**Hand-over after the visit to the cleaning contractor**

The customer cleans supermarkets, clinics and offices with its own fleet and pays for every repair. It wants a commercial floor cleaning robot that sweeps, vacuums and scrubs hard indoor floors by itself. It must change between dry and wet work with nobody present. We expect to build 2,000 a year.

**Getting about**
- Pass a 650 mm gap and turn round in a 1,000 mm aisle.
- Park under a 760 mm shelf.
- Weigh 70 kg without water.
- Travel at 0.7 m/s or more.
- Climb a 1 in 12 ramp and cross a 15 mm step with its tools off the floor.
- Stop within 0.25 m on a level floor if power fails, with full water.

**Cleaning**
- Sweep at least 500 mm wide and scrub at least 350 mm wide.
- Carry at least 14 litres of clean water.
- Scrub for 5 hours on a charge, at a mean 255 W. The customer's chargers are for 25.6 V batteries.

**People**
- One cleaner carries the dirty water to a sink, so that load may weigh 12 kg at most.
- Cleaners change the main floor brushes without tools.
- For the first mapping run, the cleaner walks behind and must see and touch the screen from there.

**Must fit**
- The customer's charging docks have two spring pins, 232 and 262 mm above the floor and 90 mm right of the machine's centre line. The pins stand 80 mm out from the dock's face, and the machine backs on to them.
- The stop button follows IEC 60947-5-1, with a 22.3 mm panel hole. The machine will be assessed to IEC 63327.

Expect wet floors, detergent, grit, and knocks from trolleys.

The customer will pay about €9,000. Our cost for parts, assembly and a share of the tooling must stay below €3,500. Processes and suppliers are open.

# The design

**Gaps, shelves and sixteen litres**

With water the machine weighs about 70 + 16 = 86 kg, or 844 N. That load sets the wheels and brakes. The aisle sets where the wheels go.

I want the side brushes right at the nose, 180 mm either side of centre, with tufts reaching 98 mm. If the drive axle sat at the back, 465 mm behind the brushes, the machine would sweep a circle of 2 × (√(180² + 465²) + 98) = 1,193 mm. That is too wide. With the axle near the middle, 283 mm behind the brushes, the circle is 867 mm. Two driven wheels and a front caster then turn it on the spot. Three points also stand firmly without springs.

One roller for both dry and wet work would be cheapest, but somebody would have to change it. So there are two decks. The sweeping rollers go ahead of the wheels, and the scrubbing roller and squeegee behind them.

The lifts for these tools stand up to 267 mm above the floor, so that layer exists anyway. I wrap the clean tank round them. If it stood above, 14 litres over the 332 × 228 mm between the frames would add 185 mm of height and save only about 30 mm below, which breaks the 760 mm limit.

Above the tank, a shelf carries the dirty-water tank and the dust box side by side. The battery goes front left and the blower front right. The dirty tank reads full at 9.1 litres. With about 1.3 kg of tank, cover and carry bar it weighs 10.4 kg. At 11 litres it would pass 12 kg.

**Wheels that leave the middle free**

Gearmotors beside the wheels would take the space between them. I choose 150 W hub motors instead, so the tank can drop a sump there to 29 mm above the floor. The sump holds about 3.4 litres of the tank's 15.8. Without it I would miss 14.

A 1 in 12 ramp needs 844 N × 0.083 × 0.07 m = 4.9 N·m, and the two motors are rated at 9. Spring-applied brakes give 12 N·m together, or 171 N at the tyres. From 0.8 m/s the machine stops in 0.8² / (2 × 171/86) = 0.16 m, plus the brakes' delay.

Each wheel hangs on a 5 mm bent steel bracket. If the caster takes a sixth of the weight, each wheel carries 350 N. At 31.5 mm from the middle of the plate that is 11 N·m, or 48 MPa across the net 55 × 5 mm section at the axle.

**Tools that ride on the floor**

A tool held rigidly would lift off in every hollow. Each one therefore hangs by a cross pin in a slotted ram. The ram goes 8 to 14 mm lower than first contact, and the tool floats. Springs add about 16 N to the scrubbing deck and 20 N to the squeegee. The 200 N screw actuators lock by themselves.

The two sweeping rollers are 54 mm across, 56 mm apart, and must turn against each other. Two gears meshing directly would have a radius of 28 mm on axes only 27 mm up, so they would hit the floor. I use four 27.5 mm gears, with the two idlers raised. The roller gears are sintered stainless steel because their flats take the stall torque. The idlers are acetal on ball bearings.

The scrubbing roller presses with an estimated 50 N. With a friction of 0.5 at 34 mm radius it needs 0.85 N·m. A 0.6 N·m motor through a 2:1 belt gives about 1.1 after losses. A second motor of the same type drives the sweeping deck.

The squeegee is an arc with its ends forward, so that water runs to the suction pipe in the middle. It trails on an upright pin. Two knobs hold it in slots open to the rear, so a snagged bar slips off.

**One blower for dust and water**

A second blower would cost money and room. A 77° shutter in the blower's cap opens either the wet or the dry hose. At 6 kPa a long tub wall of 228 × 288 mm carries about 395 N, so both tubs have upright flutes. A valve opens at 8 kPa, where the wall carries 525 N; how far it bends then is to be worked out.

**What 2,000 a year pays for**

The frame is laser-cut, bent and powder-coated mild steel: 5 mm for the chassis, 3 mm for the side frames, 2 mm for shelf and bulkheads. A die-cast frame would need large tools, and the cost aim rules them out. The outer covers are injection moulded in PC-ABS and ABS with draft and screw bosses, since their double curves need moulds anyway. The flat top deck does not, so I cut it from ABS sheet.

The clean tank is rotomoulded HDPE, which makes one hollow piece from a cheap tool if I leave a few millimetres round it. The tubs are moulded PP. The deck hoods are aluminium extrusions with screw ports along them, closed by laser-cut end plates. Bare sheet metal in the squeegee's mounting is stainless steel.

Motors, actuators, blower, pumps, battery, lidar, cameras and hinges are bought.

**Screen, wiring and stopping**

The screen sits on two arms hinged near the back. Swung through 115°, it faces the rear, about 960 mm up. The lid opens between the arms.

The boards stand ahead of the battery, at least 225 mm above the floor. Looms pass through bushes in the side frames, wheel leads go through the hollow axles, and each deck has a slack loop. One contact of the stop button drops both power relays. The other cuts the wheel driver's torque and releases the brakes to their springs.

**Building and repairing it**

Wheels, caster and lifts go on the chassis first, then the base shell and clean tank. Side frames, shelf, bulkheads, boards and blower follow, then the covers. The decks hang from below. Screen, tubs, battery, lid, side brushes and side door come last.

The sweeping rollers leave through a magnetic side door after three thumb nuts. The scrubbing roller leaves after one lever. Changing the clean tank means stripping the upper frame, though its strainer and drain valve come out from below. The customer pays for repairs, so I still have to ask whether that will do.

**Check against the brief**

- Change between dry and wet work: met, lifts and shutter are driven by motors.
- Gap: met, 556 mm over the brush tips.
- Aisle: met, 867 mm.
- Shelf: met, 691 mm with the screen down.
- Mass: the budget is 70 kg and my estimate 69. To be weighed.
- Speed: met, 0.8 m/s.
- Ramp: torque met, 4.9 of 9 N·m. With the decks and squeegee raised, the squeegee clears the ramp's foot by only about 2 mm, so that is to be tested. The side brushes stay down, so "tools off the floor" is missed. Both brush motors need a lift before release, and since their hubs sit only about 3 mm under the base shell's edge, shell and bumper must be reshaped to let them rise. Stroke and room are to be worked out, and the lift adds cost and weight when only 1 kg is spare. The model does not have this lift yet, and still shows the shell and bumper in their old shape.
- Step: missed. The side brushes do not lift, and their screw heads are 14.3 mm off the floor. The lift that the ramp calls for must clear the step too. From standstill each wheel also needs 350 N × 0.0433 m = 15 N·m against a 13 N·m peak, so it must take the step rolling, at a speed still to be worked out.
- Stopping: 0.16 m plus delay. To stay within 0.25 m the brakes must bite in 0.11 s, which is to be confirmed with their maker and tested on wet floors. Down a 1 in 12 ramp it takes longer, about 0.27 m.
- Widths: met, 556 mm swept and 396 mm scrubbed.
- Clean water: met, 15.8 litres.
- Running time: 25.6 V × 50 Ah / 255 W = 5.0 h with a new battery and no reserve. Ageing takes it below 5 h, so a larger battery is needed. At 11 kg for 50 Ah the spare 1 kg buys less than 5 Ah, and the brush lift needs it too, so weight must be saved elsewhere; how much is to be worked out. The 300 W blower must run throttled. To be tested.
- Carried load: met, 10.4 kg by estimate.
- Main brushes without tools: met with the decks lowered; raised, their end plates do not pass the base shell. Side brushes need a key, and blades a key and a spanner.
- Screen from behind: met. The screen arrives upside down, so for the mapping run the software turns picture and touch by 180°.
- Dock: met. The contacts sit 232 and 262 mm up, 90 mm right of centre. They lie about 60 mm ahead of the squeegee's rear edge, and the pins reach 80. The battery's 25.6 V suits the chargers.
- Stop button: its panel hole is 22.3 mm, met. Its maker must still certify it to IEC 60947-5-1. IEC 63327 is to be tested.
- Wet, detergent, grit and knocks: to be tested.
- Cost: not costed. Quotes must show it below €3,500 before release. The bent frame, rotomoulded tank, sheet-cut deck and single blower serve it.

Two more weak spots remain. The dirty tank fills before the clean one is empty: at the pump's full 0.3 L/min, after about 30 minutes. Scrubbing for 5 hours therefore takes a lower flow or several stops, and the customer has yet to say whether someone can empty it. The squeegee swings only 5° each way, which is all the scrubbing deck leaves, so tight turns may leave water behind. People could slip on it, so before such a turn the software must shut off the water, raise the scrubbing roller and run straight on until the squeegee has dried the strip; that distance is to be tested before release.

design.py (build123d, millimetres) builds the pieces and their assembly, and ends with product, the parts list, where each made piece names the folder of its shop programs. Part 1 of 5:

FILE: design.py
"""Commercial sweeping and scrubbing robot. The nose points to -y; +x is the robot's left."""

import math
from functools import cache
from itertools import accumulate

from build123d import *


# ---------------------------------------------------------------- covers
WALL = 3
SEAM, YOKE_SEAM = 0.6, 1  # gap between two covers, and between the halves of the yoke
DRAFT = 1
BOSS_D, PILOT_D, PILOT_DEPTH = 7.4, 3.6, 45  # for thread-forming screws 4.2
SIDES = (1, -1)

# Plans are rows of z, half width, front y, rear y, front corner radius, rear corner radius.
BASE_ROWS = [(38, 241, -297, 250, 68, 60), (118, 237, -290, 248, 70, 60), (172, 211, -266, 232, 76, 58)]
BASE_BOW = (17, 3, 6)  # how far front, sides and rear fall back from the middle to the corners
BASE_LOW, BASE_TOP = BASE_ROWS[0][0], BASE_ROWS[-1][0]
REAR_NOTCH_Y, REAR_NOTCH_Z = 88, 137
DOOR_Y, DOOR_TOP = (-226, -50), 113
PULL_X, PULL_AT, DOOR_GRIP = 238.5, (-137, 77), (-188, -100, 41, 59)
WAIST_TOP = 202
WAIST = [(40, -208, 12), (206, -166, 40), (206, 128, 8), (190, 146, 8), (190, 222, 50)]  # half plan: x, y, radius
WAIST_OPENING = [(36, -191, 8), (201.5, -160, 36), (201.5, 126, 6), (182.5, 143, 6), (182.5, 214.5, 43)]
BUMPER_Z, BUMPER_PROUD, BUMPER_END_Y = (40, 59), 8, -230
BUMPER_WALL, BUMPER_ROOM = 2, (212, 42, 54.5)  # it is hollow: half width, lower and upper edge of the room inside
RIBBON, RIBBON_LEAD = (190, 45, 53, 4), (60, 49)  # the contact strip in it: half width, lower and upper edge, thickness; where its lead goes in

BODY_CROWN = (575, 196, -265, 228, 77, 56)
BODY_BELLY = 0.45  # share of the taper that is curved
BODY_CREASE = (246, 220, -280, 237, 85, 60)
BODY_KEEL, KEEL_TUCK = (140, 220, -241, 237, 84, 60), 0.045  # where the chamfer under the crease would end, and how it narrows in front
BODY_BOW = (24, 6, 6)
CHIN_Z, SKIRT_Z = 203, 164  # lower edge of the body over the lidar slot, and further back
SKIRT_STEP_Y, SKIRT_CREASE_Z = (-115, -20), 180
BODY_TOP = 559
FRONT_SEAM_Y, REAR_SEAM_Y = -180, 186
COLLAR_OUT, COLLAR_RUN = (23, 46), 46  # the front swells this far (middle, corners) to meet the face, over this height
DECK_TOP, PANEL_TOP = BODY_TOP + WALL, 558  # the gap over the panels takes their gate marks

FACE_AT, FACE_LEAN = (0, -263, 601), 31.5
RIM_W, RIM_H, RIM_DEPTH, RIM_ROUND = 388, 222, 30, 10
GLASS_W, GLASS_H, GLASS_T = 362, 195, 3
DISPLAY, SPEAKER_AT, SPEAKER_LEAD = (268, 156, 9), (0, 50), (32, 50)  # an 11.6 inch module
RIM_BOSSES = [(x * s, y) for s in SIDES for x, y in ((160, 0), (70, 88), (70, -88))]
COLLAR_DEPTH = 36.5  # from the glass back to the slope that the head lies on

PIVOT_Y, PIVOT_Z = 138, 596
ARM_X, ARM_LOW, ARM_HIGH = 173, 565, 642
CAP_X, CAP_R = 205, 53
RING_D = (92, 80)
GRILLE_AT, GRILLE_PITCH, GRILLE_D = (-168, 638), 4.6, 2.6  # for the speaker
ARM_BOSSES = [(-130, 598), (-30, 598), (62, 598)]
YOKE_SWING = 115

LID_HALF, LID_FRONT, LID_TOP, LID_CROWN = 169, -162, 662, 21
LID_KNEE_Y, LID_KNEE_R = 85, 150
BAND_Y, BAND_TOP, BAND_PLAN = 186, 590, [(197, 100), (192, 224, 55), (0, 229.5, 3000)]
LID_HINGE, LID_LUG_X, LID_PIN_HOLE, LID_SWING, LUG_SLOPE = (217, 596), 56, 4.1, 100, 112  # two lanyards stop it
LID_PIN = (4, 8.2, 3.2, 0.65, 10.5)  # clevis pin: diameter, length to its groove, the groove's diameter and width, length
LANYARD_AT, LANYARD_D, POST = (20, 620), 1.5, (5.5, 2, 4, 6.5, 8.5)  # its post on the lid; the posts: neck, its length, thread, its length, head
BUTTON_Y, BUTTON_HOLE = 46, 22.3  # panel hole of IEC 60947-5-1
SURROUND = (82, -62, 84, 20)  # width, front y, rear y, corner radius
KEY_FIELD, POWER_BUTTON_Y = (64, -52, 8, 0.6), -24  # width, front y, rear y, depth

# Sensor windows: middle of the recess floor, turn from the nose, tilt upward, roll, width, height, corner radius, flare across, flare up.
PANE_T = 1.5
OVAL = (28, 17, 8.5)
FRONT_WINDOWS = {
    "left oval": ((146, -258, 272), 15, 0, 0, *OVAL, 0.7, 0.5),
    "right oval": ((-146, -258, 272), -15, 0, 0, *OVAL, 0.7, 0.5),
    "left slit": ((140, -250, 226), 10, -15, -16, 9, 22, 3, 0.6, 0.5),
    "right slit": ((-140, -250, 226), -10, -15, 16, 9, 22, 3, 0.6, 0.5),
    "square": ((0, -263, 224), 0, -14, 0, 26, 25, 4, 2, 0.35),
    "brow": ((0, -270, 474), 0, -30, 0, 54, 11, 5.5, 0.9, 0.65),
}
FLANK_WINDOW = (219, -136, 275)
BASE_WINDOWS = {
    "camera": ((0, -272, 145), 0, 12, 0, 78, 20, 10, 2, 1.05),
    "corner": ((-191, -245, 145), -40, 16, 0, 18, 18, 9, 1, 0.6),
}
CAMERA_LENSES, LENS_D = (-26, -7, 7, 26), 5

# ---------------------------------------------------------------- frame
CHASSIS_Z, CHASSIS_T = 152, 5
CHASSIS_TOP = CHASSIS_Z + CHASSIS_T
CHASSIS = [(48, -243, 3), (48, -256, 3), (128, -252, 20), (206, -195, 30), (204, 196, 16), (176, 222, 15)]  # half plan
SHEET, PLATE, BRACKET_T = 2, 3, 5
CLINCH, RIVET_NUTS = (5.4, 7.9, 2), {5: 7, 6: 9}  # clinch nut M4: hole, body, height; holes for rivet nuts
FRAME_X, FRAME_Y, FRAME_T = 166, (-200, 200), 3
FRAME_OUT = FRAME_X + FRAME_T
FLANGE, FRAME_FLANGE = 22, 23
COVER_SCREW_X, FRONT_SCREW_X = FRAME_X - 12, FRAME_X + 15  # the front shell's screws are reached once the side panels are off
LEGS = [(-110, -54), (146, 194)]
FOOT_SCREW_Y = (-98, -66, 158, 180)
FRONT_BOSS_Z, REAR_BOSS_Z = (330, 500), (320, 510)
SIDE_BOSSES = [(-30, 364), (154, 366), (-30, 530), (60, 530)]  # their screws are reached once the tubs are lifted out
SIDE_PEGS, PEG_BORE, PEG_HOLE = [(-168, 345), (-168, 520)], 4.4, 11  # in rubber grommets
DECK_SCREW_X, DECK_SCREW_Y, ARM_PAD = FRAME_X + 15, (-135, -40, 55), (184, -90)
BASE_BOSSES = [(x * s, y) for s in SIDES for x, y in ((110, -240), (198, 162))]
BAND_BOSS, STOP_LEAD, FULL_LEAD = (110, 204), (75, 197), (94, 197)
WELL = (163, -158)  # opening in the top deck: half width, front y
HOSE_NOTCH = (14, 64, 205)  # for the recovery hose: middle x, width, top z
CHARGE_X, CHARGE_Y, CHARGE_Z = -90, 234.4, (232, 262)
MAGNETS, MAGNET_X = [(-204, 98), (-70, 98)], 228
SHELF_Z = 304  # underside of the tank deck
SHELF_TOP = SHELF_Z + SHEET
SHELF_SCREWS = [(-30, 318), (64, 318), (158, 318)]
SHELF_ARM_SCREW, SHELF_ARM_W = (-175, SHELF_SCREWS[0][1]), 34  # an arm of the deck carries the blower's end on the right frame
BULKHEAD_Y = (-54, 182)  # front faces
BULKHEAD_SCREW_Z = (360, 530)
TRAY_Y, TRAY_X, TRAY_Z = -160, 18, (215, 500)
TRAY_SCREW_Z, TRAY_TAB_Z = (250, 470), (340, 470)
LOOM_HOLES, CHASSIS_WAYS = [(-175, 400), (100, 535)], [(-186, -72), (75, -172), (-100, -168), (152, 208)]
CABLE_CLAMPS = [((-60, -53), -90), ((60, -53), -90), ((140, -66), 180), ((140, 100), 180)]  # under the chassis: the cable's place, the way to the screw
HINGE_SCREWS = (16, 30, (30, 150, 270))  # radius in the frame, radius in the arm, angles

# ---------------------------------------------------------------- running gear
AXLE_Y, WHEEL_D, WHEEL_W, RIM_D = 18, 140, 46, 120
AXLE_Z = WHEEL_D / 2
BRACKET_X, WHEEL_GAP = 156, 6
HUB_ROOM, HUB_R = (12, 31, 46), 53  # inside a wheel, from its bracket: the motor, then the brake
AXLE_D, AXLE_FLATS = 16, 13  # M16x1.5 with two flats
AXLE_LEAD = (148, 20, 30)  # the motor's cable: where it starts to bend in the axle's bore, and its radii upward and forward
BRACKET_SCREWS = [(136, AXLE_Y + y) for y in (-40, -22, 22, 40)]
NOSE_Z, NOSE_WEB_Y = 66, -187
NOSE_SCREWS, NOSE_WAYS = [(x * s, -205) for s in SIDES for x in (40, 90)], BASE_BOSSES[::2]
CASTER_Y, CASTER_D, CASTER_TRAIL, CASTER_HOLES = -238, 50, 14, 21
KERB_AT, KERB_D, KERB_HOLES = (76, -244, 26), 36, 16  # they meet a step before the caster does, and halve it
TAIL_AT, TAIL_D, TAIL_SCREWS = (166, 190, 33), 30, [(187, 183), (187, 197)]  # rollers against tipping; 18 off the floor, they clear a step of 15 and a ramp of 1 in 10
BRUSH_AT, BRUSH_R, TUFTS = (180, -265), 98, 12
BRUSH_MOTOR_TURN, BRUSH_MOTOR_HOLES = 140, (13, 26)
HUB_Z, TUFT_SLOPE, BRUSH_DOG = 19, 15, 10
TUFT_D, TUFT_KNEE = (4, 5.6, 6.2), 76  # at root, knee and tip; from the knee on, the floor bends the tufts up, by 6 at their tips

# ---------------------------------------------------------------- roller decks
ROLLER_LENGTH, HOOD_X, END_T = 400, 203, 5
END_X = HOOD_X + END_T
SWEEP_D, SWEEP_Y = 54, (-146, -90)
SWEEP_AXES = [(y, SWEEP_D / 2) for y in SWEEP_Y]
SWEEP_HOOD = (-181, -110, -59.5, 110, 60.5)  # front y, step y, rear y, top z, z behind the step
SWEEP_PORTS = [(-175, 50), (-66, 54), (-116, 102)]
SWEEP_LOW, END_STUD = 8.5, 25  # lower edge of the drive plate and the gear cover; the studs that the other plate is held on by thumb nuts
SWEEP_MOTOR, SWEEP_MOTOR_TURN = (-86, 84), 57  # for a belt 183-3M
WASH_D, WASH_Y = 68, 134
WASH_AXIS = (WASH_Y, WASH_D / 2)
WASH_HALF, WASH_TOP = 38, 80
WASH_PORTS = [(WASH_Y + s * 29.5, 70) for s in SIDES]
WASH_MOTOR, WASH_MOTOR_TURN = (124, 101), 30  # for a belt 204-3M
DRIP_AT, DRIP_X, DRIP_INLET_X = (116, 71.5), range(-175, 176, 50), 50
GALLERY_D, DRIP_D, GALLERY_PLUG = 5, 1, (6, 6)
HOOD_WALL, HOOD_ROOF, PORT_DEPTH = 2.5, 4, 14
MOTOR_LENGTH, MOTOR_HOLE_R, BELT_TAKE_UP = 120, 16, (-0.5, 1.5)  # the motors slide in slots to tension their belts
BEARING = (8, 22, 7, 25, 1.5)  # F608: bore, outside, width, flange and its width
BEARING_SEAT = BEARING[1] - 0.01  # N7
IDLER_BEARING, IDLER_SPACER = (6, 13, 5), (8, 6.1, 3)  # 686: bore, outside, width; the spacer under it: outside, bore, length
DOWEL, DOWEL_SEAT, DOWEL_WAY = (4, 14), 3.99, 4.1  # ISO 2338; the holes that it is pressed into and slides in
DOG_FLATS, SHAFT_FLAT = 10, 7
STUB, JOURNAL_D = (40, 27.5), 8.01  # lengths of the hexagon, by which the roller steadies the stub against the belt, and of the journal; a press fit in the bearing
ROLLER_PLAY = 1.2  # endwise, for the core to grow in when it is warm
MODULE, TEETH, GEAR_W, GEAR_HUB, BACKLASH = 1.25, 22, 7, 12, 0.25
GEAR_PITCH = MODULE * TEETH
IDLER_RISE = math.sqrt(GEAR_PITCH ** 2 - ((SWEEP_Y[1] - SWEEP_Y[0] - GEAR_PITCH) / 2) ** 2)
IDLERS = [(sum(SWEEP_Y) / 2 - s * GEAR_PITCH / 2, SWEEP_D / 2 + IDLER_RISE) for s in SIDES]
PULLEY_D, BELT_W, BELT_T, BELT_X = (27.9, 13.6), 9, 1.5, 219  # 30 and 15 teeth of 3 mm pitch
SET_SCREWS = [(4, 6, 4, SHAFT_FLAT - 4), (3, 3, -4, 2)]  # in the large and the small pulley: thread, length, place along the axis, radius of the flat
BIN, BIN_LIP, BIN_TAB_X = (-177, -129, 60, 91), 87, 229  # 0.5 litres, all that passes the doorway with the deck raised; the shut door holds it by its tab
GEAR_COVER = (231.5, 97)  # outer face, top
COVER_X, COVER_Z, LEVER_AT, LATCH_Z, COVER_GATE = (233, 247), (10, 88, 116), (148, 100), 42, 14
CAP_SCREWS = [(y, 60) for y, _ in WASH_PORTS]  # they make one cap of the wash cover and its plate, which the lever alone holds on the deck
LUG_SCREWS, LEVER_STUD = [(181, LEVER_AT[0] + s * 7) for s in SIDES], 35

# ---------------------------------------------------------------- lifts and squeegee
DECK_LIFT, SQUEEGEE_LIFT, SQUEEGEE_SWING = 20, 25, 5
# The tools are drawn just touching the floor. At work each ram goes lower by its dip, and the tool rides on the floor, by a pin in the ram's slot
DIPS = {"sweep": 8, "wash": 10, "squeegee": 14}
RAM_D, RAM_END, RAM_HEAD, ACTUATOR_H = 16, 38, (36, 42), 110  # the ram ends this far over its deck; its head and the case's top, over the chassis
FLOAT_ROD, FLOAT_PIN_Z = (10, 50), 44
FLOAT_SPRING, SPRUNG = (1.2, 6, 45), ("wash", "squeegee")  # wire, coils, free length; with its weight, each of these presses on the floor with about 50 N
BUSH_Z, BUSH_D, LINER_D, GUIDE_D = (132, 212), 16, 12, 10
GUIDE_TOP = BUSH_Z[1] + 10
LIFTS = {"sweep": ((0, -170), (186, -126), SWEEP_HOOD[3], DECK_LIFT), "wash": ((0, 155), (128, 155), WASH_TOP, DECK_LIFT),
         "squeegee": ((0, 200), (128, 200), WASH_TOP, SQUEEGEE_LIFT)}  # actuator, guide pin, top of what hangs on them, stroke
GUIDE_PLAY, GUIDE_THREAD, ACTUATOR_HOLES = 0.06, 10, 22
BAR_R, BAR_Y, BAR_W, BAR_Z = 570, 276, 30, (28, 68)
BAR_CENTRE = (0, BAR_Y - BAR_R)
BAR_ANGLE, BLADE_ANGLE, STRIP_ANGLE, GUARD_ANGLE, KNOB_ANGLE = 27.4, 27.9, 26.4, 26.4, 9
BLADE_NOTCHES = [(angle, 0.3, 9) for angle in range(-24, 25, 6)]  # let the water in: place, half width, height
BLADE_T, BLADE_TOP, STRIP_Z = 3, 66, (34, 58)
GUARD_D, GUARD_H = 42, 12
SPIGOT, SPIGOT_Z = (22, 18, 84), 14  # outside, bore, length; its mouth is close to the floor, where the air must lift the water
END_SEAL, END_SEAL_ANGLE = (BAR_W + 0.6, 26, 10), 26.2  # shut the suction chamber between the blades
BOLT_ANGLES, BOLT_Z = (-24, -14.5, -5, 5, 14.5, 24), 46
SWING_Y, SWING_HOLE, SWING_STOP_X, ARM_T = 232, 10.1, 60, 4
BLADE_ROLLER_AT = (146, 202, 19)  # two rollers carry the squeegee, so that its blades are bent by 4

# ---------------------------------------------------------------- water, air and electrics
CLEAN_TANK = [(197, -48, 22), (197, 139, 22), (114, 139, 12), (114, 210, 16), (64, 210, 16), (64, 178, 11), (35, 178, 11), (35, 137, 11), (-36, 137, 12), (-36, 210, 16), (-114, 210, 16),
              (-114, 139, 12), (-197, 139, 22), (-197, -48, 22), (-140, -48, 12), (-140, -112, 11), (-118, -112, 10), (-118, -148, 16), (12, -148, 16), (12, -48, 12)]
CLEAN_Z, TANK_WALL = (160, 230, 298), 3  # floor, parting, top; 15.8 litres with its neck
SUMP, SUMP_Z, TANK_ROOM = (123, -39, 81), 29, 5  # between the wheels: half width, front y, rear y; the room that a rotomoulding wants round it
FILLER_AT, LEVEL_AT, LEVEL_PROBE = (-92, -84), (-50, 20), 264
TANK_HOLES, FILLER_TOP, FUNNEL = [(36, FILLER_AT), (16, LEVEL_AT)], 573, (58, 28)  # the funnel's mouth and height
SUMP_PORTS, SUMP_PORT_Z, SUMP_BOSS = [(1, 44), (-1, -3)], 49, (20, 16, 3)  # side and y of outlet and drain; their bosses: hole, thread, flange
GROMMET_WALL, GROMMET_LIP = 2, 1.5
TANK_PAD, TANK_PAD_AT = (30, 150), (172, 45)
TUB_Y, TUB_TOP, TUB_WALL, TUB_R, TUB_DRAFT = (-49.2, 179.2), 594, 3.5, 7.5, 0.7  # at 6 kPa the walls give 2.4 at most, and 0.5 at the ports
TUB_COVER_WALL = 2.5
CARRY_BAR, CARRY_AT, CARRY_THREAD = 16, (70, 573), 12
WASTE_X, DUST_X = (-21, 161), (-161, -24)  # 10.1 and 7.4 litres to the rim; the waste tank reads full at 9.1, and the bag fills 6 beside its filter
FLUTE, FLUTE_Y, FLUTE_X, FLUTE_TOP = (16, 8, 12), (8, 65, 122), (72, 116), (581, 556)  # against the vacuum: mouth, bottom, depth; places and ends in the long and the short walls
FILTER_X, FILTER_REAR, FILTER_TOP = (-112, -37), -16, 582
FULL_AT, FULL_SENSOR = (FULL_LEAD[0], 568), (28, 14, 6)  # on the rear band; it feels the water through the tank's wall
CAGE_RISE, CAGE_SLOT, CAGE_PITCH = 10, 5, 8  # the float valve's two rows of air slots start this far over the full mark; their height and pitch
PORT_Z, PORT_D, HOSE_D, HOSE_BORE = 535, 26, 33, 29
PORT_RING = (42, 28, 5)  # foam: outside, bore, thickness
DUST_IN_X, DUST_OUT_X, WASTE_OUT_X, WASTE_IN_X = -140, -56, 2, 38
DUST_RISER_Y, RECOVERY_Y, DUST_SPIGOT = -135, 205, (28, 25, 84)
BLOWER_AT, BLOWER_D, BLOWER_TOP = (-62, -165), 110, 425
BLOWER_FEET, RELIEF_AT, RELIEF_D = (65, 215, 275), (0, 36), 16
CAP_SOCKET_X, CAP_H, CAP_WALL = 24, 16, 2.5
SHUTTER_AT, SHUTTER_Z, SHUTTER_GAP, SHUTTER_R, SHUTTER_STEM = (0, -30), 8.8, 0.2, 17.5, 7  # in the cap; it shuts the dry way for scrubbing, and the wet way for sweeping
SHUTTER_SHAFT, SHUTTER_MOTOR = (6, 4.6), (28, 62, 9.5)  # diameter and flats; diameter, length, radius of its screws
SHUTTER_REACH, SHUTTER_SWING = math.hypot(CAP_SOCKET_X, SHUTTER_AT[1]), 2 * math.degrees(math.atan2(CAP_SOCKET_X, -SHUTTER_AT[1]))
EXHAUST_AT, EXHAUST_Z, EXHAUST_WAY, ELBOW_R = (-24, -247), 393, (-52, -169), 21  # the damp air leaves under the chassis
BATTERY_X, BATTERY_Y, BATTERY_Z = (22, 160), (-156, -57), (166, 585)
DOCK_GUIDE = (-26, 13, 8, 19, 14, 5)  # from the battery's middle: both ends, half width; straight height, and the taper's height and run
DOCK_SCREWS, BATTERY_POLES = [(45, -106), (125, -106)], [(85, -138), (109, -138)]
LIDAR_Y, LIDAR_SCREWS = -231, [(15, -226), (-15, -226)]
BOARD, BOARD_CORNER, BOARD_HOLES = (120, 120, 1.6), 3, [(x * 55, y * 55) for x in SIDES for y in SIDES]
BOARD_X, POWER_Z, CONTROL_Z = 83, 285, 425
POWER_PLUGS = {"battery": (0, -50), "charger": (-36, -50), "wheels": (-42, 46), "cleaning": (-12, 46), "brakes": (7, 54), "computer": (32, 52), "stop": (54, 30), "bumper": (54, -32),
               "data": (30, -54)}
CONTROL_PLUGS = {"supply": (0, -50), "blower": (-30, -50), "rollers": (30, -50), "brushes": (-52, -8), "pumps": (52, -8), "drain": (52, 16), "sweep lift": (-52, 22), "rear lifts": (-26, 53),
                 "shutter": (4, 53), "bus": (30, 53)}
SIDE_UNIT_SCREWS = [(y, z) for y in (-30, 90) for z in (390, 460)]
REAR_UNITS = {"pump": (82, 390), "valve": (122, 390), "doser": (-100, 355), "bottle": (-100, 475)}  # x, z; two screws each, 30 apart
BOTTLE_NECK = (22, 48)  # its cap, flush in the rear panel: diameter, height over the bottle's middle


# ================================================================ helpers
def outline(corners, inset=0.0):
    """A polygon (x, y, radius) that runs anticlockwise, with its corners rounded, moved inward by inset."""
    spots = [Vector(c[0], c[1]) for c in corners]
    turns = []
    for k, here in enumerate(spots):
        come, go = (here - spots[k - 1]).normalized(), (spots[(k + 1) % len(spots)] - here).normalized()
        angle = math.atan2(come.cross(go).Z, come.dot(go))
        inward = Vector(-come.Y - go.Y, come.X + go.X).normalized()
        tip = here + inward * (inset / math.cos(angle / 2))
        radius = max(corners[k][2] - math.copysign(1, angle) * inset, 0.4) if len(corners[k]) > 2 and corners[k][2] else 0
        run, sag = radius * abs(math.tan(angle / 2)), radius * (1 / math.cos(angle / 2) - 1)
        turns.append((tip - come * run, tip + inward * math.copysign(sag, angle), tip + go * run))
    edges = []
    for (start, middle, end), following in zip(turns, turns[1:] + turns[:1]):
        if (end - start).length > 1e-6:
            edges.append(Edge.make_three_point_arc(start, middle, end))
        if (following[0] - end).length > 1e-6:
            edges.append(Edge.make_line(end, following[0]))
    return Wire(edges)


def span(x0, x1, y0, y1, radius=0):
    return [(x0, y0, radius), (x1, y0, radius), (x1, y1, radius), (x0, y1, radius)]


def rect(width, height, radius=0):
    return span(-width / 2, width / 2, -height / 2, height / 2, radius)


def mirrored(half):
    """The whole polygon from its +x half, which runs from front to rear."""
    return [*half, *((-c[0], *c[1:]) for c in reversed(half) if c[0])]


def drafted(corners, z0, z1, draft=DRAFT, inset=0.0, on=Plane.XY, at=None):
    """A prism from z0 to z1 over a plane. It has the polygon's size at height at (z0 if left out) and narrows toward z1."""
    slope, at = math.tan(math.radians(draft)) * math.copysign(1, z1 - z0), z0 if at is None else at
    if not draft:
        return Solid.extrude(Face(on.offset(z0).location * outline(corners, inset)), on.z_dir * (z1 - z0))
    return Solid.make_loft([on.offset(z).location * outline(corners, inset + (z - at) * slope) for z in (z0, z1)], ruled=True)


def prism(corners, z0, z1, on=Plane.XY, inset=0.0):
    return drafted(corners, z0, z1, 0, inset, on)


def block(x0, x1, y0, y1, z0, z1):
    return Solid.make_box(abs(x1 - x0), abs(y1 - y0), abs(z1 - z0), Plane((min(x0, x1), min(y0, y1), min(z0, z1))))


def rod(d, z0, z1, at=(0, 0), on=Plane.XY, draft=0.0):
    """A cylinder from z0 to z1 over a plane; with draft it narrows toward z1."""
    foot = Plane(on.from_local_coords((*at, z0)), on.x_dir, on.z_dir * math.copysign(1, z1 - z0))
    if draft:
        return Solid.make_cone(d / 2, d / 2 - abs(z1 - z0) * math.tan(math.radians(draft)), abs(z1 - z0), foot)
    return Solid.make_cylinder(d / 2, abs(z1 - z0), foot)


def turned(profile, on=Plane.XY):
    """A profile (radius, height), turned about the plane's normal."""
    face = Face(Wire.make_polygon([on.from_local_coords((r, 0, z)) for r, z in profile]))
    return Solid.revolve(face, 360, Axis(on.origin, on.z_dir))


def polar(radius, degrees, about=(0, 0)):
    return about[0] + radius * math.cos(math.radians(degrees)), about[1] + radius * math.sin(math.radians(degrees))


def ease(share):
    share = min(max(share, 0), 1)
    return share * share * (3 - 2 * share)


def bend(centre, first, second, along, thick=SHEET):
    """A right-angled bend of sheet about centre, between two directions, with an inside radius of one thickness."""
    c, a, b = Vector(centre), Vector(first), Vector(second)
    arcs = [Edge.make_three_point_arc(c + a * r, c + (a + b).normalized() * r, c + b * r) for r in (thick, 2 * thick)]
    return Solid.extrude(Face(Wire(arcs + [Edge.make_line(c + v * thick, c + v * 2 * thick) for v in (a, b)])), Vector(along))


def holes(d, spots, z0, z1, on=Plane.XY):
    return [rod(d, z0, z1, at, on) for at in spots]


def both(spots):
    return [(s * x, y) for s in SIDES for x, y in spots]


def pipe(path, d, bore):
    """A hose along a path."""
    on = Plane(path @ 0, z_dir=path % 0)
    return Solid.sweep(Face(Wire.make_circle(d / 2, on), [Wire.make_circle(bore / 2, on)]), path)


def facing(at, way):
    return Plane(at, z_dir=way).location


SIDE = Plane.YZ  # (y, z) over x
END = Plane((0, 0, 0), (1, 0, 0), (0, -1, 0))  # (x, z) over -y
FACE = Plane(FACE_AT, (1, 0, 0), (0, -math.cos(math.radians(FACE_LEAN)), math.sin(math.radians(FACE_LEAN))))
FAR = 800
CUT, KEEP = Mode.SUBTRACT, Mode.INTERSECT


# ================================================================ the skin
def plan(row, bow, inset=0.0):
    """Points round a plan with bowed sides and round corners, from the middle of the rear."""
    half, front, rear, nose, tail = row[1] - inset, row[2] + inset, row[3] - inset, row[4] - inset, row[5] - inset
    spots = [((half - nose) * k / 5, front) for k in range(5)]
    spots += [polar(nose, -90 + 15 * k, (half - nose, front + nose)) for k in range(6)]
    spots += [(half, front + nose + (rear - tail - front - nose) * k / 13) for k in range(13)]
    spots += [polar(tail, 22.5 * k, (half - tail, rear - tail)) for k in range(4)]
    spots += [((half - tail) * (1 - k / 5), rear) for k in range(6)]
    spots = [(x - bow[1] * x / half * (y / 240) ** 2, y + (x / half) ** 2 * (bow[0] * max(y / front, 0) - bow[2] * max(y / rear, 0))) for x, y in spots]
    return [(-x, y) for x, y in spots[:0:-1]] + spots[:-1]


def ring(points):
    """A closed, smooth curve through a plan's points."""
    model = plan(BODY_CREASE, BODY_BOW)
    steps = [0, *accumulate(math.dist(a, b) for a, b in zip(model, model[1:] + model[:1]))]
    return Wire([Edge.make_spline(points, periodic=True, parameters=steps)])


def flat_ring(row, bow, inset=0.0):
    return ring([(x, y, row[0]) for x, y in plan(row, bow, inset)])


def collar(x, z):
    """How far the front swells forward at a place, toward the lower edge of the face."""
    straight, radius = (RIM_W - RIM_H) / 2, RIM_H / 2
    middle = FACE.from_local_coords((0, 0, -COLLAR_DEPTH)).Z
    beyond = math.hypot(max(abs(x) - straight, 0), max(middle - z, 0) / FACE.y_dir.Z) - radius
    out = COLLAR_OUT[0] + (COLLAR_OUT[1] - COLLAR_OUT[0]) * min(abs(x) / (RIM_W / 2), 1) ** 3
    return out * ease((COLLAR_RUN - beyond) / (1.5 * COLLAR_RUN))


@cache
def body_skin(inset=0.0):
    """The grey body before it is parted into panels: a chamfer up to the crease, then a taper that swells under the face."""
    def stepped(y):
        return ease((y - SKIRT_STEP_Y[0] + 10) / (SKIRT_STEP_Y[1] - SKIRT_STEP_Y[0] + 20))

    def crease(y):
        return BODY_CREASE[0] + (SKIRT_CREASE_Z - BODY_CREASE[0]) * stepped(y)

    rings, count = [], 18
    for share in (k / count for k in range(count + 1)):
        taper = share + BODY_BELLY * share * (share - 1)
        spots = plan([a + (b - a) * taper for a, b in zip(BODY_CREASE, BODY_CROWN)], BODY_BOW, inset)
        heights = [crease(y) + (BODY_CROWN[0] - crease(y)) * share for _, y in spots]
        rings.append(ring([(x, y - collar(x, z - inset / 2) * ease((-120 - y) / 110), z) for (x, y), z in zip(spots, heights)]))
    keel = ring([(x * (1 - KEEL_TUCK * (1 - stepped(y + 20))), y, BODY_KEEL[0]) for x, y in plan(BODY_KEEL, BODY_BOW, inset)])
    faces = [Face(keel), *Shell.make_loft([keel, rings[0]], ruled=True).faces(), *Shell.make_loft(rings).faces(), Face(rings[-1])]
    return Solid(Shell(faces)).fix()


@cache
def base_skin(inset=0.0):
    """The dark base: a skirt up to the crease and a chamfer above it. Inset, it is the room inside, open below."""
    low, crease, top = BASE_ROWS
    rows = [(low[0] - inset, *low[1:]), (crease[0] - inset / 4, *crease[1:]), (top[0] - inset, *top[1:])]
    return Solid.make_loft([flat_ring(row, BASE_BOW, inset * k) for row, k in zip(rows, (1, 1, 0.65))], ruled=True)


def window_plane(window):
    at, turn, tilt, roll = window[:4]
    return Plane(Pos(at) * Rot(Z=turn) * Rot(X=90 - tilt) * Rot(Z=roll))


def recess(window, inset=0.0, reach=24):
    """The flared hollow in front of a sensor window. Inset, it is the bulge that this makes inside the cover."""
    width, height, radius, across, up = window[4:]
    on, rings = window_plane(window), []
    for depth, out in ((-inset, 0), (reach, reach)):
        wide, high = width + 0.6 + 2 * (inset * 0.7 + out * across), height + 0.6 + 2 * (inset * 0.7 + out * up)
        rings.append(on.offset(depth).location * outline(rect(wide, high, min(wide, high) * min(radius / min(width, height), 0.49))))
    return Solid.make_loft(rings, ruled=True)


def aperture(window):
    """The opening behind a window, which leaves it a ledge."""
    width, height, radius = window[4:7]
    face = Face(window_plane(window).location * outline(rect(width - 4, height - 4, max(radius - 2, 1))))
    return Solid.extrude(face.moved(Pos(Y=8)), (0, -11, 0))


def boss(at, on, seat, root, bore=PILOT_D):
    """A screw boss from its seat out to the wall, and its pilot hole."""
    floor = seat + math.copysign(min(abs(root - seat), PILOT_DEPTH), root - seat)
    return rod(BOSS_D, seat, root, at, on, -0.6), rod(bore, seat, floor, at, on, 0.55)


def body_outline():
    """The body from the side, between its lower edge and the top deck."""
    return [(-FAR, CHIN_Z), (SKIRT_STEP_Y[0] + 8, CHIN_Z, 45), (SKIRT_STEP_Y[1] - 8, SKIRT_Z, 45), (FAR, SKIRT_Z), (FAR, PANEL_TOP), (-FAR, PANEL_TOP)]


@cache
def front_body(inset=0.0):
    """The solid front, with the slope that the head lies on and the sensor recesses."""
    with BuildPart() as body:
        add(body_skin(inset))
        add(prism(rect(FAR, FAR), -COLLAR_DEPTH - inset, FAR, FACE), mode=CUT)
        for window in FRONT_WINDOWS.values():
            add(recess(window, inset), mode=CUT)
    return body.part


def make_front_shell():
    with BuildPart() as shell:
        add(front_body())
        add(front_body(WALL), mode=CUT)
        add(block(-FAR, FAR, -FAR, FRONT_SEAM_Y - SEAM / 2, CHIN_Z, BODY_TOP), mode=KEEP)
        add([prism([(-300, 522), (-271, 522), (-235, 562, 48), (-200, 562), (-200, 600), (-300, 600)], s * (ARM_X - 3), s * FAR, SIDE) for s in SIDES], mode=CUT)  # under the arms
        add([aperture(window) for window in FRONT_WINDOWS.values()], mode=CUT)
        for at in ((s * FRONT_SCREW_X, z) for s in SIDES for z in FRONT_BOSS_Z):
            post, pilot = boss(at, END, -FRAME_Y[0], 320)
            add(post & body_skin(WALL / 2))
            add(pilot & body_skin(WALL * 0.8), mode=CUT)
    return shell.part


@cache
def flank_body(inset=0.0):
    """The solid body with the raised seat of the side sensor."""
    x, y, z = FLANK_WINDOW
    seat = Plane((0, y, z), SIDE.x_dir, SIDE.z_dir)
    with BuildPart() as body:
        add(body_skin(inset))
        add(drafted(rect(OVAL[0] + 12, OVAL[1] + 12, OVAL[2] + 6), x - 14, x - inset, 35, inset / 2, seat, x))
    return body.part


@cache
def make_left_panel():
    x, y, z = FLANK_WINDOW
    with BuildPart() as panel:
        add(flank_body())
        add(flank_body(WALL), mode=CUT)
        add(prism(body_outline(), 0, FAR, SIDE), mode=KEEP)
        add(block(0, FAR, FRONT_SEAM_Y + SEAM / 2, REAR_SEAM_Y - SEAM / 2, 0, FAR), mode=KEEP)
        add(rod(2 * CAP_R + 4, 0, FAR, (PIVOT_Y, PIVOT_Z), SIDE), mode=CUT)
        add(prism(rect(OVAL[0] - 4, OVAL[1] - 4, OVAL[2] - 2), x - 6, x + 1, Plane((0, y, z), SIDE.x_dir, SIDE.z_dir)), mode=CUT)
        for spots, seat, bore in ((SIDE_BOSSES, FRAME_OUT, PILOT_D), (SIDE_PEGS, FRAME_X - 1.5, PEG_BORE)):
            for at in spots:
                post, pilot = boss(at, SIDE, seat, 240, bore)
                add(post & body_skin(WALL / 2))
                add(pilot & body_skin(WALL * 0.8), mode=CUT)
    return panel.part


def make_right_panel():
    with BuildPart() as panel:
        add(make_left_panel())
        mirror(about=Plane.YZ, mode=Mode.REPLACE)
    return panel.part


def make_rear_panel():
    x, width, top = HOSE_NOTCH
    with BuildPart() as panel:
        add(body_skin())
        add(body_skin(WALL), mode=CUT)
        add(block(-FAR, FAR, REAR_SEAM_Y + SEAM / 2, FAR, BASE_TOP + SEAM, PANEL_TOP), mode=KEEP)
        add(prism(span(x - width / 2, x + width / 2, 100, top, 28), -FAR, 0, END), mode=CUT)
        add([prism(span(-60, 60, z, z + 5, 2.5), -FAR, 0, END) for z in range(400, 470, 12)], mode=CUT)  # cooling slots
        contacts = [(CHARGE_X, z) for z in CHARGE_Z]  # for the dock
        add(rod(BOTTLE_NECK[0] + 2, -FAR, 0, (REAR_UNITS["bottle"][0], REAR_UNITS["bottle"][1] + BOTTLE_NECK[1]), END), mode=CUT)  # for filling detergent
        add(holes(12.2, contacts, -FAR, 0, END) + holes(20.4, contacts, -FAR, -CHARGE_Y, END), mode=CUT)
        for at in ((s * COVER_SCREW_X, z) for s in SIDES for z in REAR_BOSS_Z):
            post, pilot = boss(at, END, -FRAME_Y[1], -260)
            add(post & body_skin(WALL / 2))
            add(pilot & body_skin(WALL * 0.8), mode=CUT)
    return panel.part


@cache
def base_body(inset=0.0):
    """The solid base with the waist on it, which leaves the lidar its slot."""
    waist = mirrored(WAIST)
    with BuildPart() as body:
        add(base_skin(inset))
        add(drafted(waist, 150, WAIST_TOP - inset, 2, inset, at=BASE_TOP) & block(-FAR, FAR, -FAR, FAR, 160, FAR))
        for window in BASE_WINDOWS.values():
            add(recess(window, inset), mode=CUT)
            if inset:  # inside, the seat runs on upward, so that the core can leave
                half = window[4] / 2 + inset
                add(drafted(span(-half, half, 0, 40), 12, -inset, 45, on=window_plane(window), at=-inset), mode=CUT)
    return body.part


def door_outline():
    return [(DOOR_Y[0] - 1, 0), (DOOR_Y[1] + 1, 0), (DOOR_Y[1] - 1, DOOR_TOP, 10), (DOOR_Y[0] + 1, DOOR_TOP, 10)]


def base_notches():
    """For the wash deck and the squeegee, for the door, and for the recovery hose; they open downward."""
    x, width, top = HOSE_NOTCH
    return [prism([(REAR_NOTCH_Y - 3, 0), (FAR, 0), (FAR, REAR_NOTCH_Z), (REAR_NOTCH_Y + 3, REAR_NOTCH_Z, 14)], -FAR, FAR, SIDE), prism(door_outline(), 200, FAR, SIDE),
            drafted(span(x - width / 2, x + width / 2, 200, FAR), 0, top, at=top)]


def base_moulding():
    with BuildPart() as shell:
        add(base_body())
        add(base_body(WALL), mode=CUT)
        add([prism(mirrored(WAIST_OPENING), 180, FAR), *base_notches()], mode=CUT)
        add([aperture(window) for window in BASE_WINDOWS.values()], mode=CUT)
        add(prism(span(-26, 26, -254, -210, 4), CHASSIS_TOP + 10, 180), mode=CUT)  # for the lidar
        for y, z in MAGNETS:  # tabs behind the door
            add(drafted(span(MAGNET_X - 4, MAGNET_X - 1.65, y - 8, y + 8), 150, z - 8, 0.55, at=z + 6) & base_skin(WALL / 2))
        for at in BASE_BOSSES:
            post, pilot = boss(at, Plane.XY, CHASSIS_TOP, BASE_TOP - 1)
            add(post)
            add(pilot & block(-FAR, FAR, -FAR, FAR, 0, BASE_TOP - 2), mode=CUT)
    return shell.part


def make_base_shell():
    with BuildPart() as shell:
        add(base_moulding())
        add(rod(4, 280, FAR, RIBBON_LEAD, END), mode=CUT)
    return shell.part


def make_side_door():
    with BuildPart() as door:
        add(base_skin())
        add(base_skin(WALL), mode=CUT)
        add(prism(door_outline(), 200, FAR, SIDE, SEAM), mode=KEEP)
        add(rod(14.1, 200, FAR, PULL_AT, SIDE), mode=CUT)
        for at in MAGNETS:  # cups
            add(rod(15.5, MAGNET_X + 0.2, 240, at, SIDE, -1) & base_skin(WALL / 2))
            add(rod(12.1, MAGNET_X, MAGNET_X + 3, at, SIDE), mode=CUT)
            add(rod(10, MAGNET_X, 240, at, SIDE, 1) & base_skin(WALL * 0.8), mode=CUT)
    return door.part


def make_door_grip():
    with BuildPart() as grip:
        add(drafted(span(*DOOR_GRIP, 5), 236, 242.6, 3, on=SIDE, at=240))
        add(base_skin(), mode=CUT)
    return grip.part


def make_door_pull():
    with BuildPart() as pull:
        add(turned([(0, -6), (7, -6), (7, 0), (8, 0), (7.6, 1), (5, 1), (4.5, -3), (0, -3)]))
    return pull.part


def make_slot_roof():
    with BuildPart() as roof:
        add(prism(mirrored([(0, -259, 600), (140, -246, 100), (204, -198, 45), (206, -122, 2), (199, -122, 2), (199, -161, 32), (36, -195, 8)]), WAIST_TOP, WAIST_TOP + 2))
    return roof.part


@cache
def bumper_body(inset=0.0):
    """The nose grown by the bumper, which falls back below, and above to a seam and a lip."""
    low, (z0, z1) = BASE_ROWS[0], BUMPER_Z
    rows = [(z0, 3.5), (z0 + 3, BUMPER_PROUD - 1.5), (z0 + 8, BUMPER_PROUD), (z1 - 5, BUMPER_PROUD - 1.5), (z1 - 2.5, 2.6), (z1 - 2, 3.4), (z1, 3)]
    return Solid.make_loft([flat_ring((z, low[1] - 0.6 * out, *low[2:]), BASE_BOW, inset - out) for z, out in rows], ruled=True)


def bumper_room():
    half, low, high = BUMPER_ROOM
    return bumper_body(BUMPER_WALL) & drafted(span(-half, half, low, high), -BUMPER_END_Y, 320, 0.6, on=END, at=280)


def make_bumper():
    with BuildPart() as bumper:
        add(bumper_body())
        add(bumper_room(), mode=CUT)
        add(base_skin(), mode=CUT)
        add(block(-FAR, FAR, -FAR, BUMPER_END_Y, 0, FAR), mode=KEEP)
    return bumper.part


def make_ribbon_switch():
    half, low, high, thick = RIBBON
    with BuildPart() as ribbon:
        add(base_skin(-thick))
        add(base_skin(), mode=CUT)
        add(block(-half, half, -FAR, BUMPER_END_Y, low, high), mode=KEEP)
    return ribbon.part


def band_body(inset=0.0):
    """The solid band behind the caps: the body's plan, carried on upward."""
    nook = PIVOT_Y + CAP_R + 3
    front_edge = [(ARM_X - 8, BAND_Y, 5), (ARM_X - 3, nook, 5), (FAR, nook), (FAR, FAR)]
    with BuildPart() as body:
        add(drafted(mirrored(BAND_PLAN), BODY_TOP - 2, BAND_TOP - inset, 3.5, inset, at=BODY_TOP))
        add(drafted(mirrored(front_edge), BODY_TOP - 3, BAND_TOP + 1, 1, inset), mode=KEEP)
    return body.part


def band_moulding():
    y, z = LID_HINGE
    with BuildPart() as band:
        add(band_body())
        add(band_body(WALL), mode=CUT)
        add(block(-FAR, FAR, -FAR, FAR, 0, BODY_TOP), mode=CUT)
        for s in SIDES:  # ears of the lid's hinge, and screw bosses
            x = s * (LID_LUG_X + 4)
            ear = drafted(span(x - 1.9, x + 1.9, y - 9, y + 9), BAND_TOP - 1, z + 6, 0.6)
            add(ear & prism([(y - 7, BAND_TOP - 2), (y + 7, BAND_TOP - 2), (y + 5, z + 5, 4.5), (y - 5, z + 5, 4.5)], -FAR, FAR, SIDE))
            post, pilot = boss((s * BAND_BOSS[0], BAND_BOSS[1]), Plane.XY, BODY_TOP, BAND_TOP - 2.4)
            add(post)
            add(pilot, mode=CUT)
        add(rod(10, BAND_TOP - 5, BAND_TOP, STOP_LEAD), mode=CUT)
    return band.part


def make_rear_band():
    with BuildPart() as band:
        add(band_moulding())
        add(rod(LID_PIN_HOLE, -70, 70, LID_HINGE, SIDE), mode=CUT)
        add(rod(4, -BAND_Y + 1, -BAND_Y - 5, FULL_AT, END), mode=CUT)
    return band.part


def make_top_deck():
    """The ledge under the arms and the head, round the well for tanks and battery."""
    half, front = WELL
    end, nose = PIVOT_Y - 46, FACE.from_local_coords((0, 0, -COLLAR_DEPTH - 2))
    nose_y = nose.Y + (BODY_TOP - nose.Z) * math.tan(math.radians(FACE_LEAN)) + 2
    edge = [(168, nose_y, 6), (170, -218, 4), (186, -218, 8), (194, -170, 150), (197, -60, 900), (196.5, end, 2), (half, end, 2), (half, front, 4), (BATTERY_X[0] - 2, front, 4), (BATTERY_X[0] - 2, -54, 4)]
    other = [(-half, -54, 4), *((-x, y, r) for x, y, r in edge[6::-1])]
    with BuildPart() as deck:
        add(prism(edge + other, BODY_TOP, DECK_TOP))
        add(rod(34, BODY_TOP, DECK_TOP, FILLER_AT), mode=CUT)
        add([rod(4.5, BODY_TOP, DECK_TOP, (s * DECK_SCREW_X, y)) for s in SIDES for y in DECK_SCREW_Y], mode=CUT)
    return deck.part


@cache
def lid_body(inset=0.0):
    """The solid lid: a crown that runs back and rolls down at the rear."""
    axis_z, wide = LID_TOP - LID_KNEE_R, LID_HALF + 6
    crown = LID_CROWN * (wide / LID_HALF) ** 2
    corners = [Vector(x, LID_KNEE_Y, z) for x, z in ((wide, axis_z + 20), (wide, LID_TOP - crown - inset), (0, LID_TOP - inset), (-wide, LID_TOP - crown - inset), (-wide, axis_z + 20))]
    section = Face(Wire([Edge.make_line(*corners[:2]), Edge.make_three_point_arc(*corners[1:4]), Edge.make_line(*corners[3:]), Edge.make_line(corners[4], corners[0])]))
    with BuildPart() as body:
        extrude(section, LID_KNEE_Y - LID_FRONT + 10, (0, -1, 0))
        revolve(section, Axis((0, LID_KNEE_Y, axis_z), (-1, 0, 0)), 80)
        add(drafted(span(-LID_HALF, LID_HALF, LID_FRONT - 2.5, 300, 6), 540, 680, 0.7, inset, at=DECK_TOP), mode=KEEP)
    return body.part


def surround_outline():
    width, front, rear, radius = SURROUND
    return span(-width / 2, width / 2, front, rear, radius)


def lid_notches():
    """What is missing under the lid's edge: at the rear for the band, at the sides for the yoke's hinges."""
    low = BAND_TOP + 1
    hinge_way = [(PIVOT_Y - 28, 540), (PIVOT_Y + 27, 540), (PIVOT_Y + 26, low), (PIVOT_Y + 25, PIVOT_Z + 25, 24), (PIVOT_Y - 25, PIVOT_Z + 25, 24)]
    return [prism([(-FAR, 0), (FAR, 0), (FAR, low), (PIVOT_Y, low), (PIVOT_Y, DECK_TOP), (-FAR, DECK_TOP)], -FAR, FAR, SIDE),
            *(prism(hinge_way, s * (LID_HALF - 5), s * FAR, SIDE) for s in SIDES)]


def lid_moulding():
    y, z = LID_HINGE
    low = BAND_TOP + 1
    with BuildPart() as lid:
        add(lid_body())
        add([lid_body(WALL), *lid_notches()], mode=CUT)
        for s in SIDES:
            corner = (y + (z - low) * math.tan(math.radians(LUG_SLOPE / 2)), low)
            lug = [(y - 14, low), (*corner, z - low), polar(12.4, LUG_SLOPE, corner), (y - 22, z + 10)]
            add(prism(lug, -FAR, FAR, SIDE) & drafted(span(s * LID_LUG_X - 1.6, s * LID_LUG_X + 1.6, y - 40, y + 20), low - 1, low + 30, 1) - lid_body(WALL / 2))
        add([rod(54, 620, FAR, (0, BUTTON_Y)), rod(36, 620, FAR, (0, POWER_BUTTON_Y))], mode=CUT)
    return lid.part


def make_lid():
    with BuildPart() as lid:
        add(lid_moulding())
        add(rod(LID_PIN_HOLE, -70, 70, LID_HINGE, SIDE), mode=CUT)
        add(rod(4.5, -FAR, FAR, LANYARD_AT, SIDE), mode=CUT)
    return lid.part


def lid_wall(z):
    """The outside of the lid's side wall."""
    return LID_HALF - (z - DECK_TOP) * math.tan(math.radians(0.7))

def lanyard_length():
    """From the frame's eye to the lid's, with the lid open."""
    rest = math.degrees(math.atan2(LANYARD_AT[1] - LID_HINGE[1], LANYARD_AT[0] - LID_HINGE[0]))
    return math.dist(hinge_holes(HINGE_SCREWS[0])[1], polar(math.dist(LANYARD_AT, LID_HINGE), rest - LID_SWING, LID_HINGE))


def make_lanyard(side):
    """A cord that is hitched round a post at each end, as it lies under the shut lid.."""
    (y0, z0), (y1, z1) = hinge_holes(HINGE_SCREWS[0])[1], LANYARD_AT
    foot, x = (side * (wall - POST[1] / 2) for wall in (FRAME_X, lid_wall(z1) - WALL))
    loop, knot, r = (POST[0] + LANYARD_D) / 2, 9, 6
    out, back = x - side * (20 + 2 * r), x - side * 20  # the slack lies clear of the lid's wall

    def swerve(a, b):
        return Edge.make_bezier(a, (a[0], (a[1] + b[1]) / 2, a[2]), (b[0], (a[1] + b[1]) / 2, b[2]), b)

    first, last = swerve((foot, y0 - knot, z0), (out, y0 - 70, z1)), swerve((back, y1 - 38, z1), (x, y1 - knot, z1))
    turn = ((first @ 1).Y + (last @ 0).Y + first.length + last.length + math.pi * r + 2 * knot - lanyard_length()) / 2
    bight = Edge.make_three_point_arc((out, turn, z1), ((out + back) / 2, turn - r, z1), (back, turn, z1))
    path = Wire([first, Edge.make_line(first @ 1, bight @ 0), bight, Edge.make_line(bight @ 1, last @ 0), last])
    with BuildPart() as lanyard:
        add(Solid.sweep(Face(Wire.make_circle(LANYARD_D / 2, Plane(path @ 0, z_dir=path % 0))), path))
        for at, y, z in ((foot, y0, z0), (x, y1, z1)):
            add(rod(POST[0] + 2 * LANYARD_D, at - 0.95, at + 0.95, (y, z), SIDE))
            add(block(at - 0.9, at + 0.9, y - knot - 1, y - loop + 0.3, z - 1.5, z + 1.5))
            add(rod(POST[0], at - 1, at + 1, (y, z), SIDE), mode=CUT)
    return lanyard.part


def make_lid_pin():
    """With z = 0 under its head."""
    d, grip, groove, width, length = LID_PIN
    with BuildPart() as pin:
        add(turned([(0, -length), (d / 2 - 0.5, -length), (d / 2, 0.5 - length), (d / 2, -grip - width), (groove / 2, -grip - width), (groove / 2, -grip), (d / 2, -grip), (d / 2, 0), (3, 0), (3, 1), (0, 1)]))
    return pin.part


def surround_body(inset=0.0):
    """The black plate round the stop button, with the button's well."""
    top = LID_TOP + 5
    with BuildPart() as body:
        add(drafted(surround_outline(), LID_TOP - 6, top - inset, 10, inset, at=LID_TOP))
        add(turned([(0, top - 12 - inset), (20 + inset, top - 12 - inset), (23 + inset, top + 1), (0, top + 1)], Plane((0, BUTTON_Y, 0))), mode=CUT)
    return body.part


def make_button_surround():
    top, wall, (width, front, rear, depth) = LID_TOP + 5, 2.5, KEY_FIELD
    with BuildPart() as plate:
        add(surround_body())
        add(lid_body(), mode=CUT)
        add(drafted(surround_outline(), LID_TOP - 8, top - wall, 10, wall, at=LID_TOP), mode=CUT)
        add(turned([(0, top - 12 - wall), (22, top - 12 - wall), (25.2, top - 1), (22, top - 1), (19.5, top - 12), (0, top - 12)], Plane((0, BUTTON_Y, 0))))
        add(turned([(0, top - 12), (20, top - 12), (23, top + 1), (0, top + 1)], Plane((0, BUTTON_Y, 0))), mode=CUT)
        add(drafted(span(-width / 2, width / 2, front, rear, 14), top + 1, top - depth, 30, at=top), mode=CUT)
        add(holes(BUTTON_HOLE, [(0, BUTTON_Y), (0, POWER_BUTTON_Y)], 620, FAR), mode=CUT)
    return plate.part


def stadium(width, height):
    return rect(width, height, height / 2)


def rim_body(inset=0.0):
    """The solid rim of the face, with z out of the glass."""
    with BuildPart() as body:
        add(drafted(stadium(RIM_W, RIM_H), -RIM_DEPTH - inset, -inset, 2, inset, at=-RIM_DEPTH))
        fillet(body.edges().group_by(Axis.Z)[-1], RIM_ROUND - inset)
        add(drafted(stadium(GLASS_W + 1.6, GLASS_H + 1.6), -GLASS_T - inset * 0.8, 1, -3, -inset), mode=CUT)
    return body.part


def make_face_rim():
    with BuildPart() as rim:
        add(rim_body())
        add(rim_body(WALL), mode=CUT)
        add(prism(rect(DISPLAY[0] + 2, DISPLAY[1] + 2, 3), -10, 0), mode=CUT)
        for at in RIM_BOSSES:
            post, pilot = boss(at, Plane.XY, -RIM_DEPTH, -GLASS_T - 2)
            add(post)
            add(pilot, mode=CUT)
    return rim.part


def make_face_glass():
    with BuildPart() as glass:
        with BuildSketch():
            SlotOverall(GLASS_W, GLASS_H)
        extrude(amount=-GLASS_T)
        chamfer(glass.edges().group_by(Axis.Z)[-1], 0.4)
    return glass.part


def barrel(inset=0.0):
    """The round end of an arm, with the seat of its light ring."""
    on = Plane((0, PIVOT_Y, PIVOT_Z), SIDE.x_dir, SIDE.z_dir)
    with BuildPart() as body:
        add(rod(2 * (CAP_R - inset), ARM_X - 2, CAP_X - inset, on=on, draft=3))
        fillet(body.edges().sort_by(Axis.X)[-1], 4.5 - inset)
        add(rod(RING_D[0] + 0.4 + 1.2 * inset, CAP_X - 2 - inset * 0.8, CAP_X + 1, on=on, draft=-3), mode=CUT)
    return body.part


@cache
def yoke_body(inset=0.0):
    """Half of the solid yoke: the face's outline carried back along the arm, cut to the side view, and the barrel."""
    back = FACE.offset(-RIM_DEPTH)
    first = Pos(0, -10, 0) * back.location * outline(stadium(RIM_W - 1, RIM_H), inset)
    last = Pos(0, 480, 14) * back.location * outline(stadium(RIM_W + 20, RIM_H + 36), inset)
    view = [(-330, 470), (-283, 512), (-238, ARM_LOW, 45), (88, ARM_LOW, 60), (PIVOT_Y - 4, PIVOT_Z - CAP_R + 3), (PIVOT_Y + 12, PIVOT_Z), (PIVOT_Y - 4, PIVOT_Z + CAP_R - 3),
            (96, ARM_HIGH, 80), (-135, ARM_HIGH, 70), (-172, 672, 40), (-186, 679), (-330, 690)]
    with BuildPart() as body:
        add(Solid.make_loft([first, last], ruled=True))
        add(drafted(view, -2, CAP_X + 10, 0.7, inset, SIDE, ARM_X), mode=KEEP)
        add(barrel(inset))
    return body.part


def between_arms():
    return drafted([(-FAR, 0), (FAR, 0), (FAR, FAR), (LID_FRONT - 5, FAR), (LID_FRONT - 5, 620), (-FAR, 620)], -10, ARM_X, on=SIDE, at=ARM_X)


def grille():
    """Nineteen holes in a hexagon."""
    steps = [(a, b) for a in range(-2, 3) for b in range(-2, 3) if abs(a + b) <= 2]
    return [polar(GRILLE_PITCH * b, 60, polar(GRILLE_PITCH * a, 0, GRILLE_AT)) for a, b in steps]


@cache
def make_left_yoke():
    with BuildPart() as yoke:
        add(yoke_body())
        add(yoke_body(WALL), mode=CUT)
        add(prism(rect(FAR, FAR), -RIM_DEPTH - 0.3, FAR, FACE), mode=CUT)
        add(between_arms(), mode=CUT)
        add(block(-10, YOKE_SEAM / 2, -FAR, FAR, 0, FAR), mode=CUT)
        add(rod(4, CAP_X - 8, FAR, (PIVOT_Y - sum(RING_D) / 4, PIVOT_Z), SIDE), mode=CUT)  # lead of the light ring
        add(holes(GRILLE_D, grille(), 150, CAP_X, SIDE), mode=CUT)
        for at in ARM_BOSSES:
            post, pilot = boss(at, SIDE, ARM_X + PLATE, CAP_X)
            add(post & yoke_body(WALL / 2))
            add(pilot & yoke_body(WALL * 0.8), mode=CUT)
    return yoke.part


def make_right_yoke():
    with BuildPart() as yoke:
        add(make_left_yoke())
        mirror(about=Plane.YZ, mode=Mode.REPLACE)
    return yoke.part


def make_light_ring():
    with BuildPart() as ring_:
        with BuildSketch():
            Circle(RING_D[0] / 2)
            Circle(RING_D[1] / 2 + 0.1, mode=CUT)
        extrude(amount=1.8)
        chamfer(ring_.edges().group_by(Axis.Z)[-1].sort_by(SortBy.RADIUS)[-1], 0.6)
    return ring_.part


def make_arm_cap():
    with BuildPart() as cap:
        Cylinder(RING_D[1] / 2, 2.8, align=(Align.CENTER, Align.CENTER, Align.MIN))
        fillet(cap.edges().group_by(Axis.Z)[-1], 1)
    return cap.part


def make_pane(width, height, radius, lenses=()):
    with BuildPart() as pane:
        add(prism(rect(width, height, radius), 0, PANE_T))
        for x in lenses:
            add(rod(LENS_D, 0, PANE_T, (x, 0)), mode=CUT)
    return pane.part
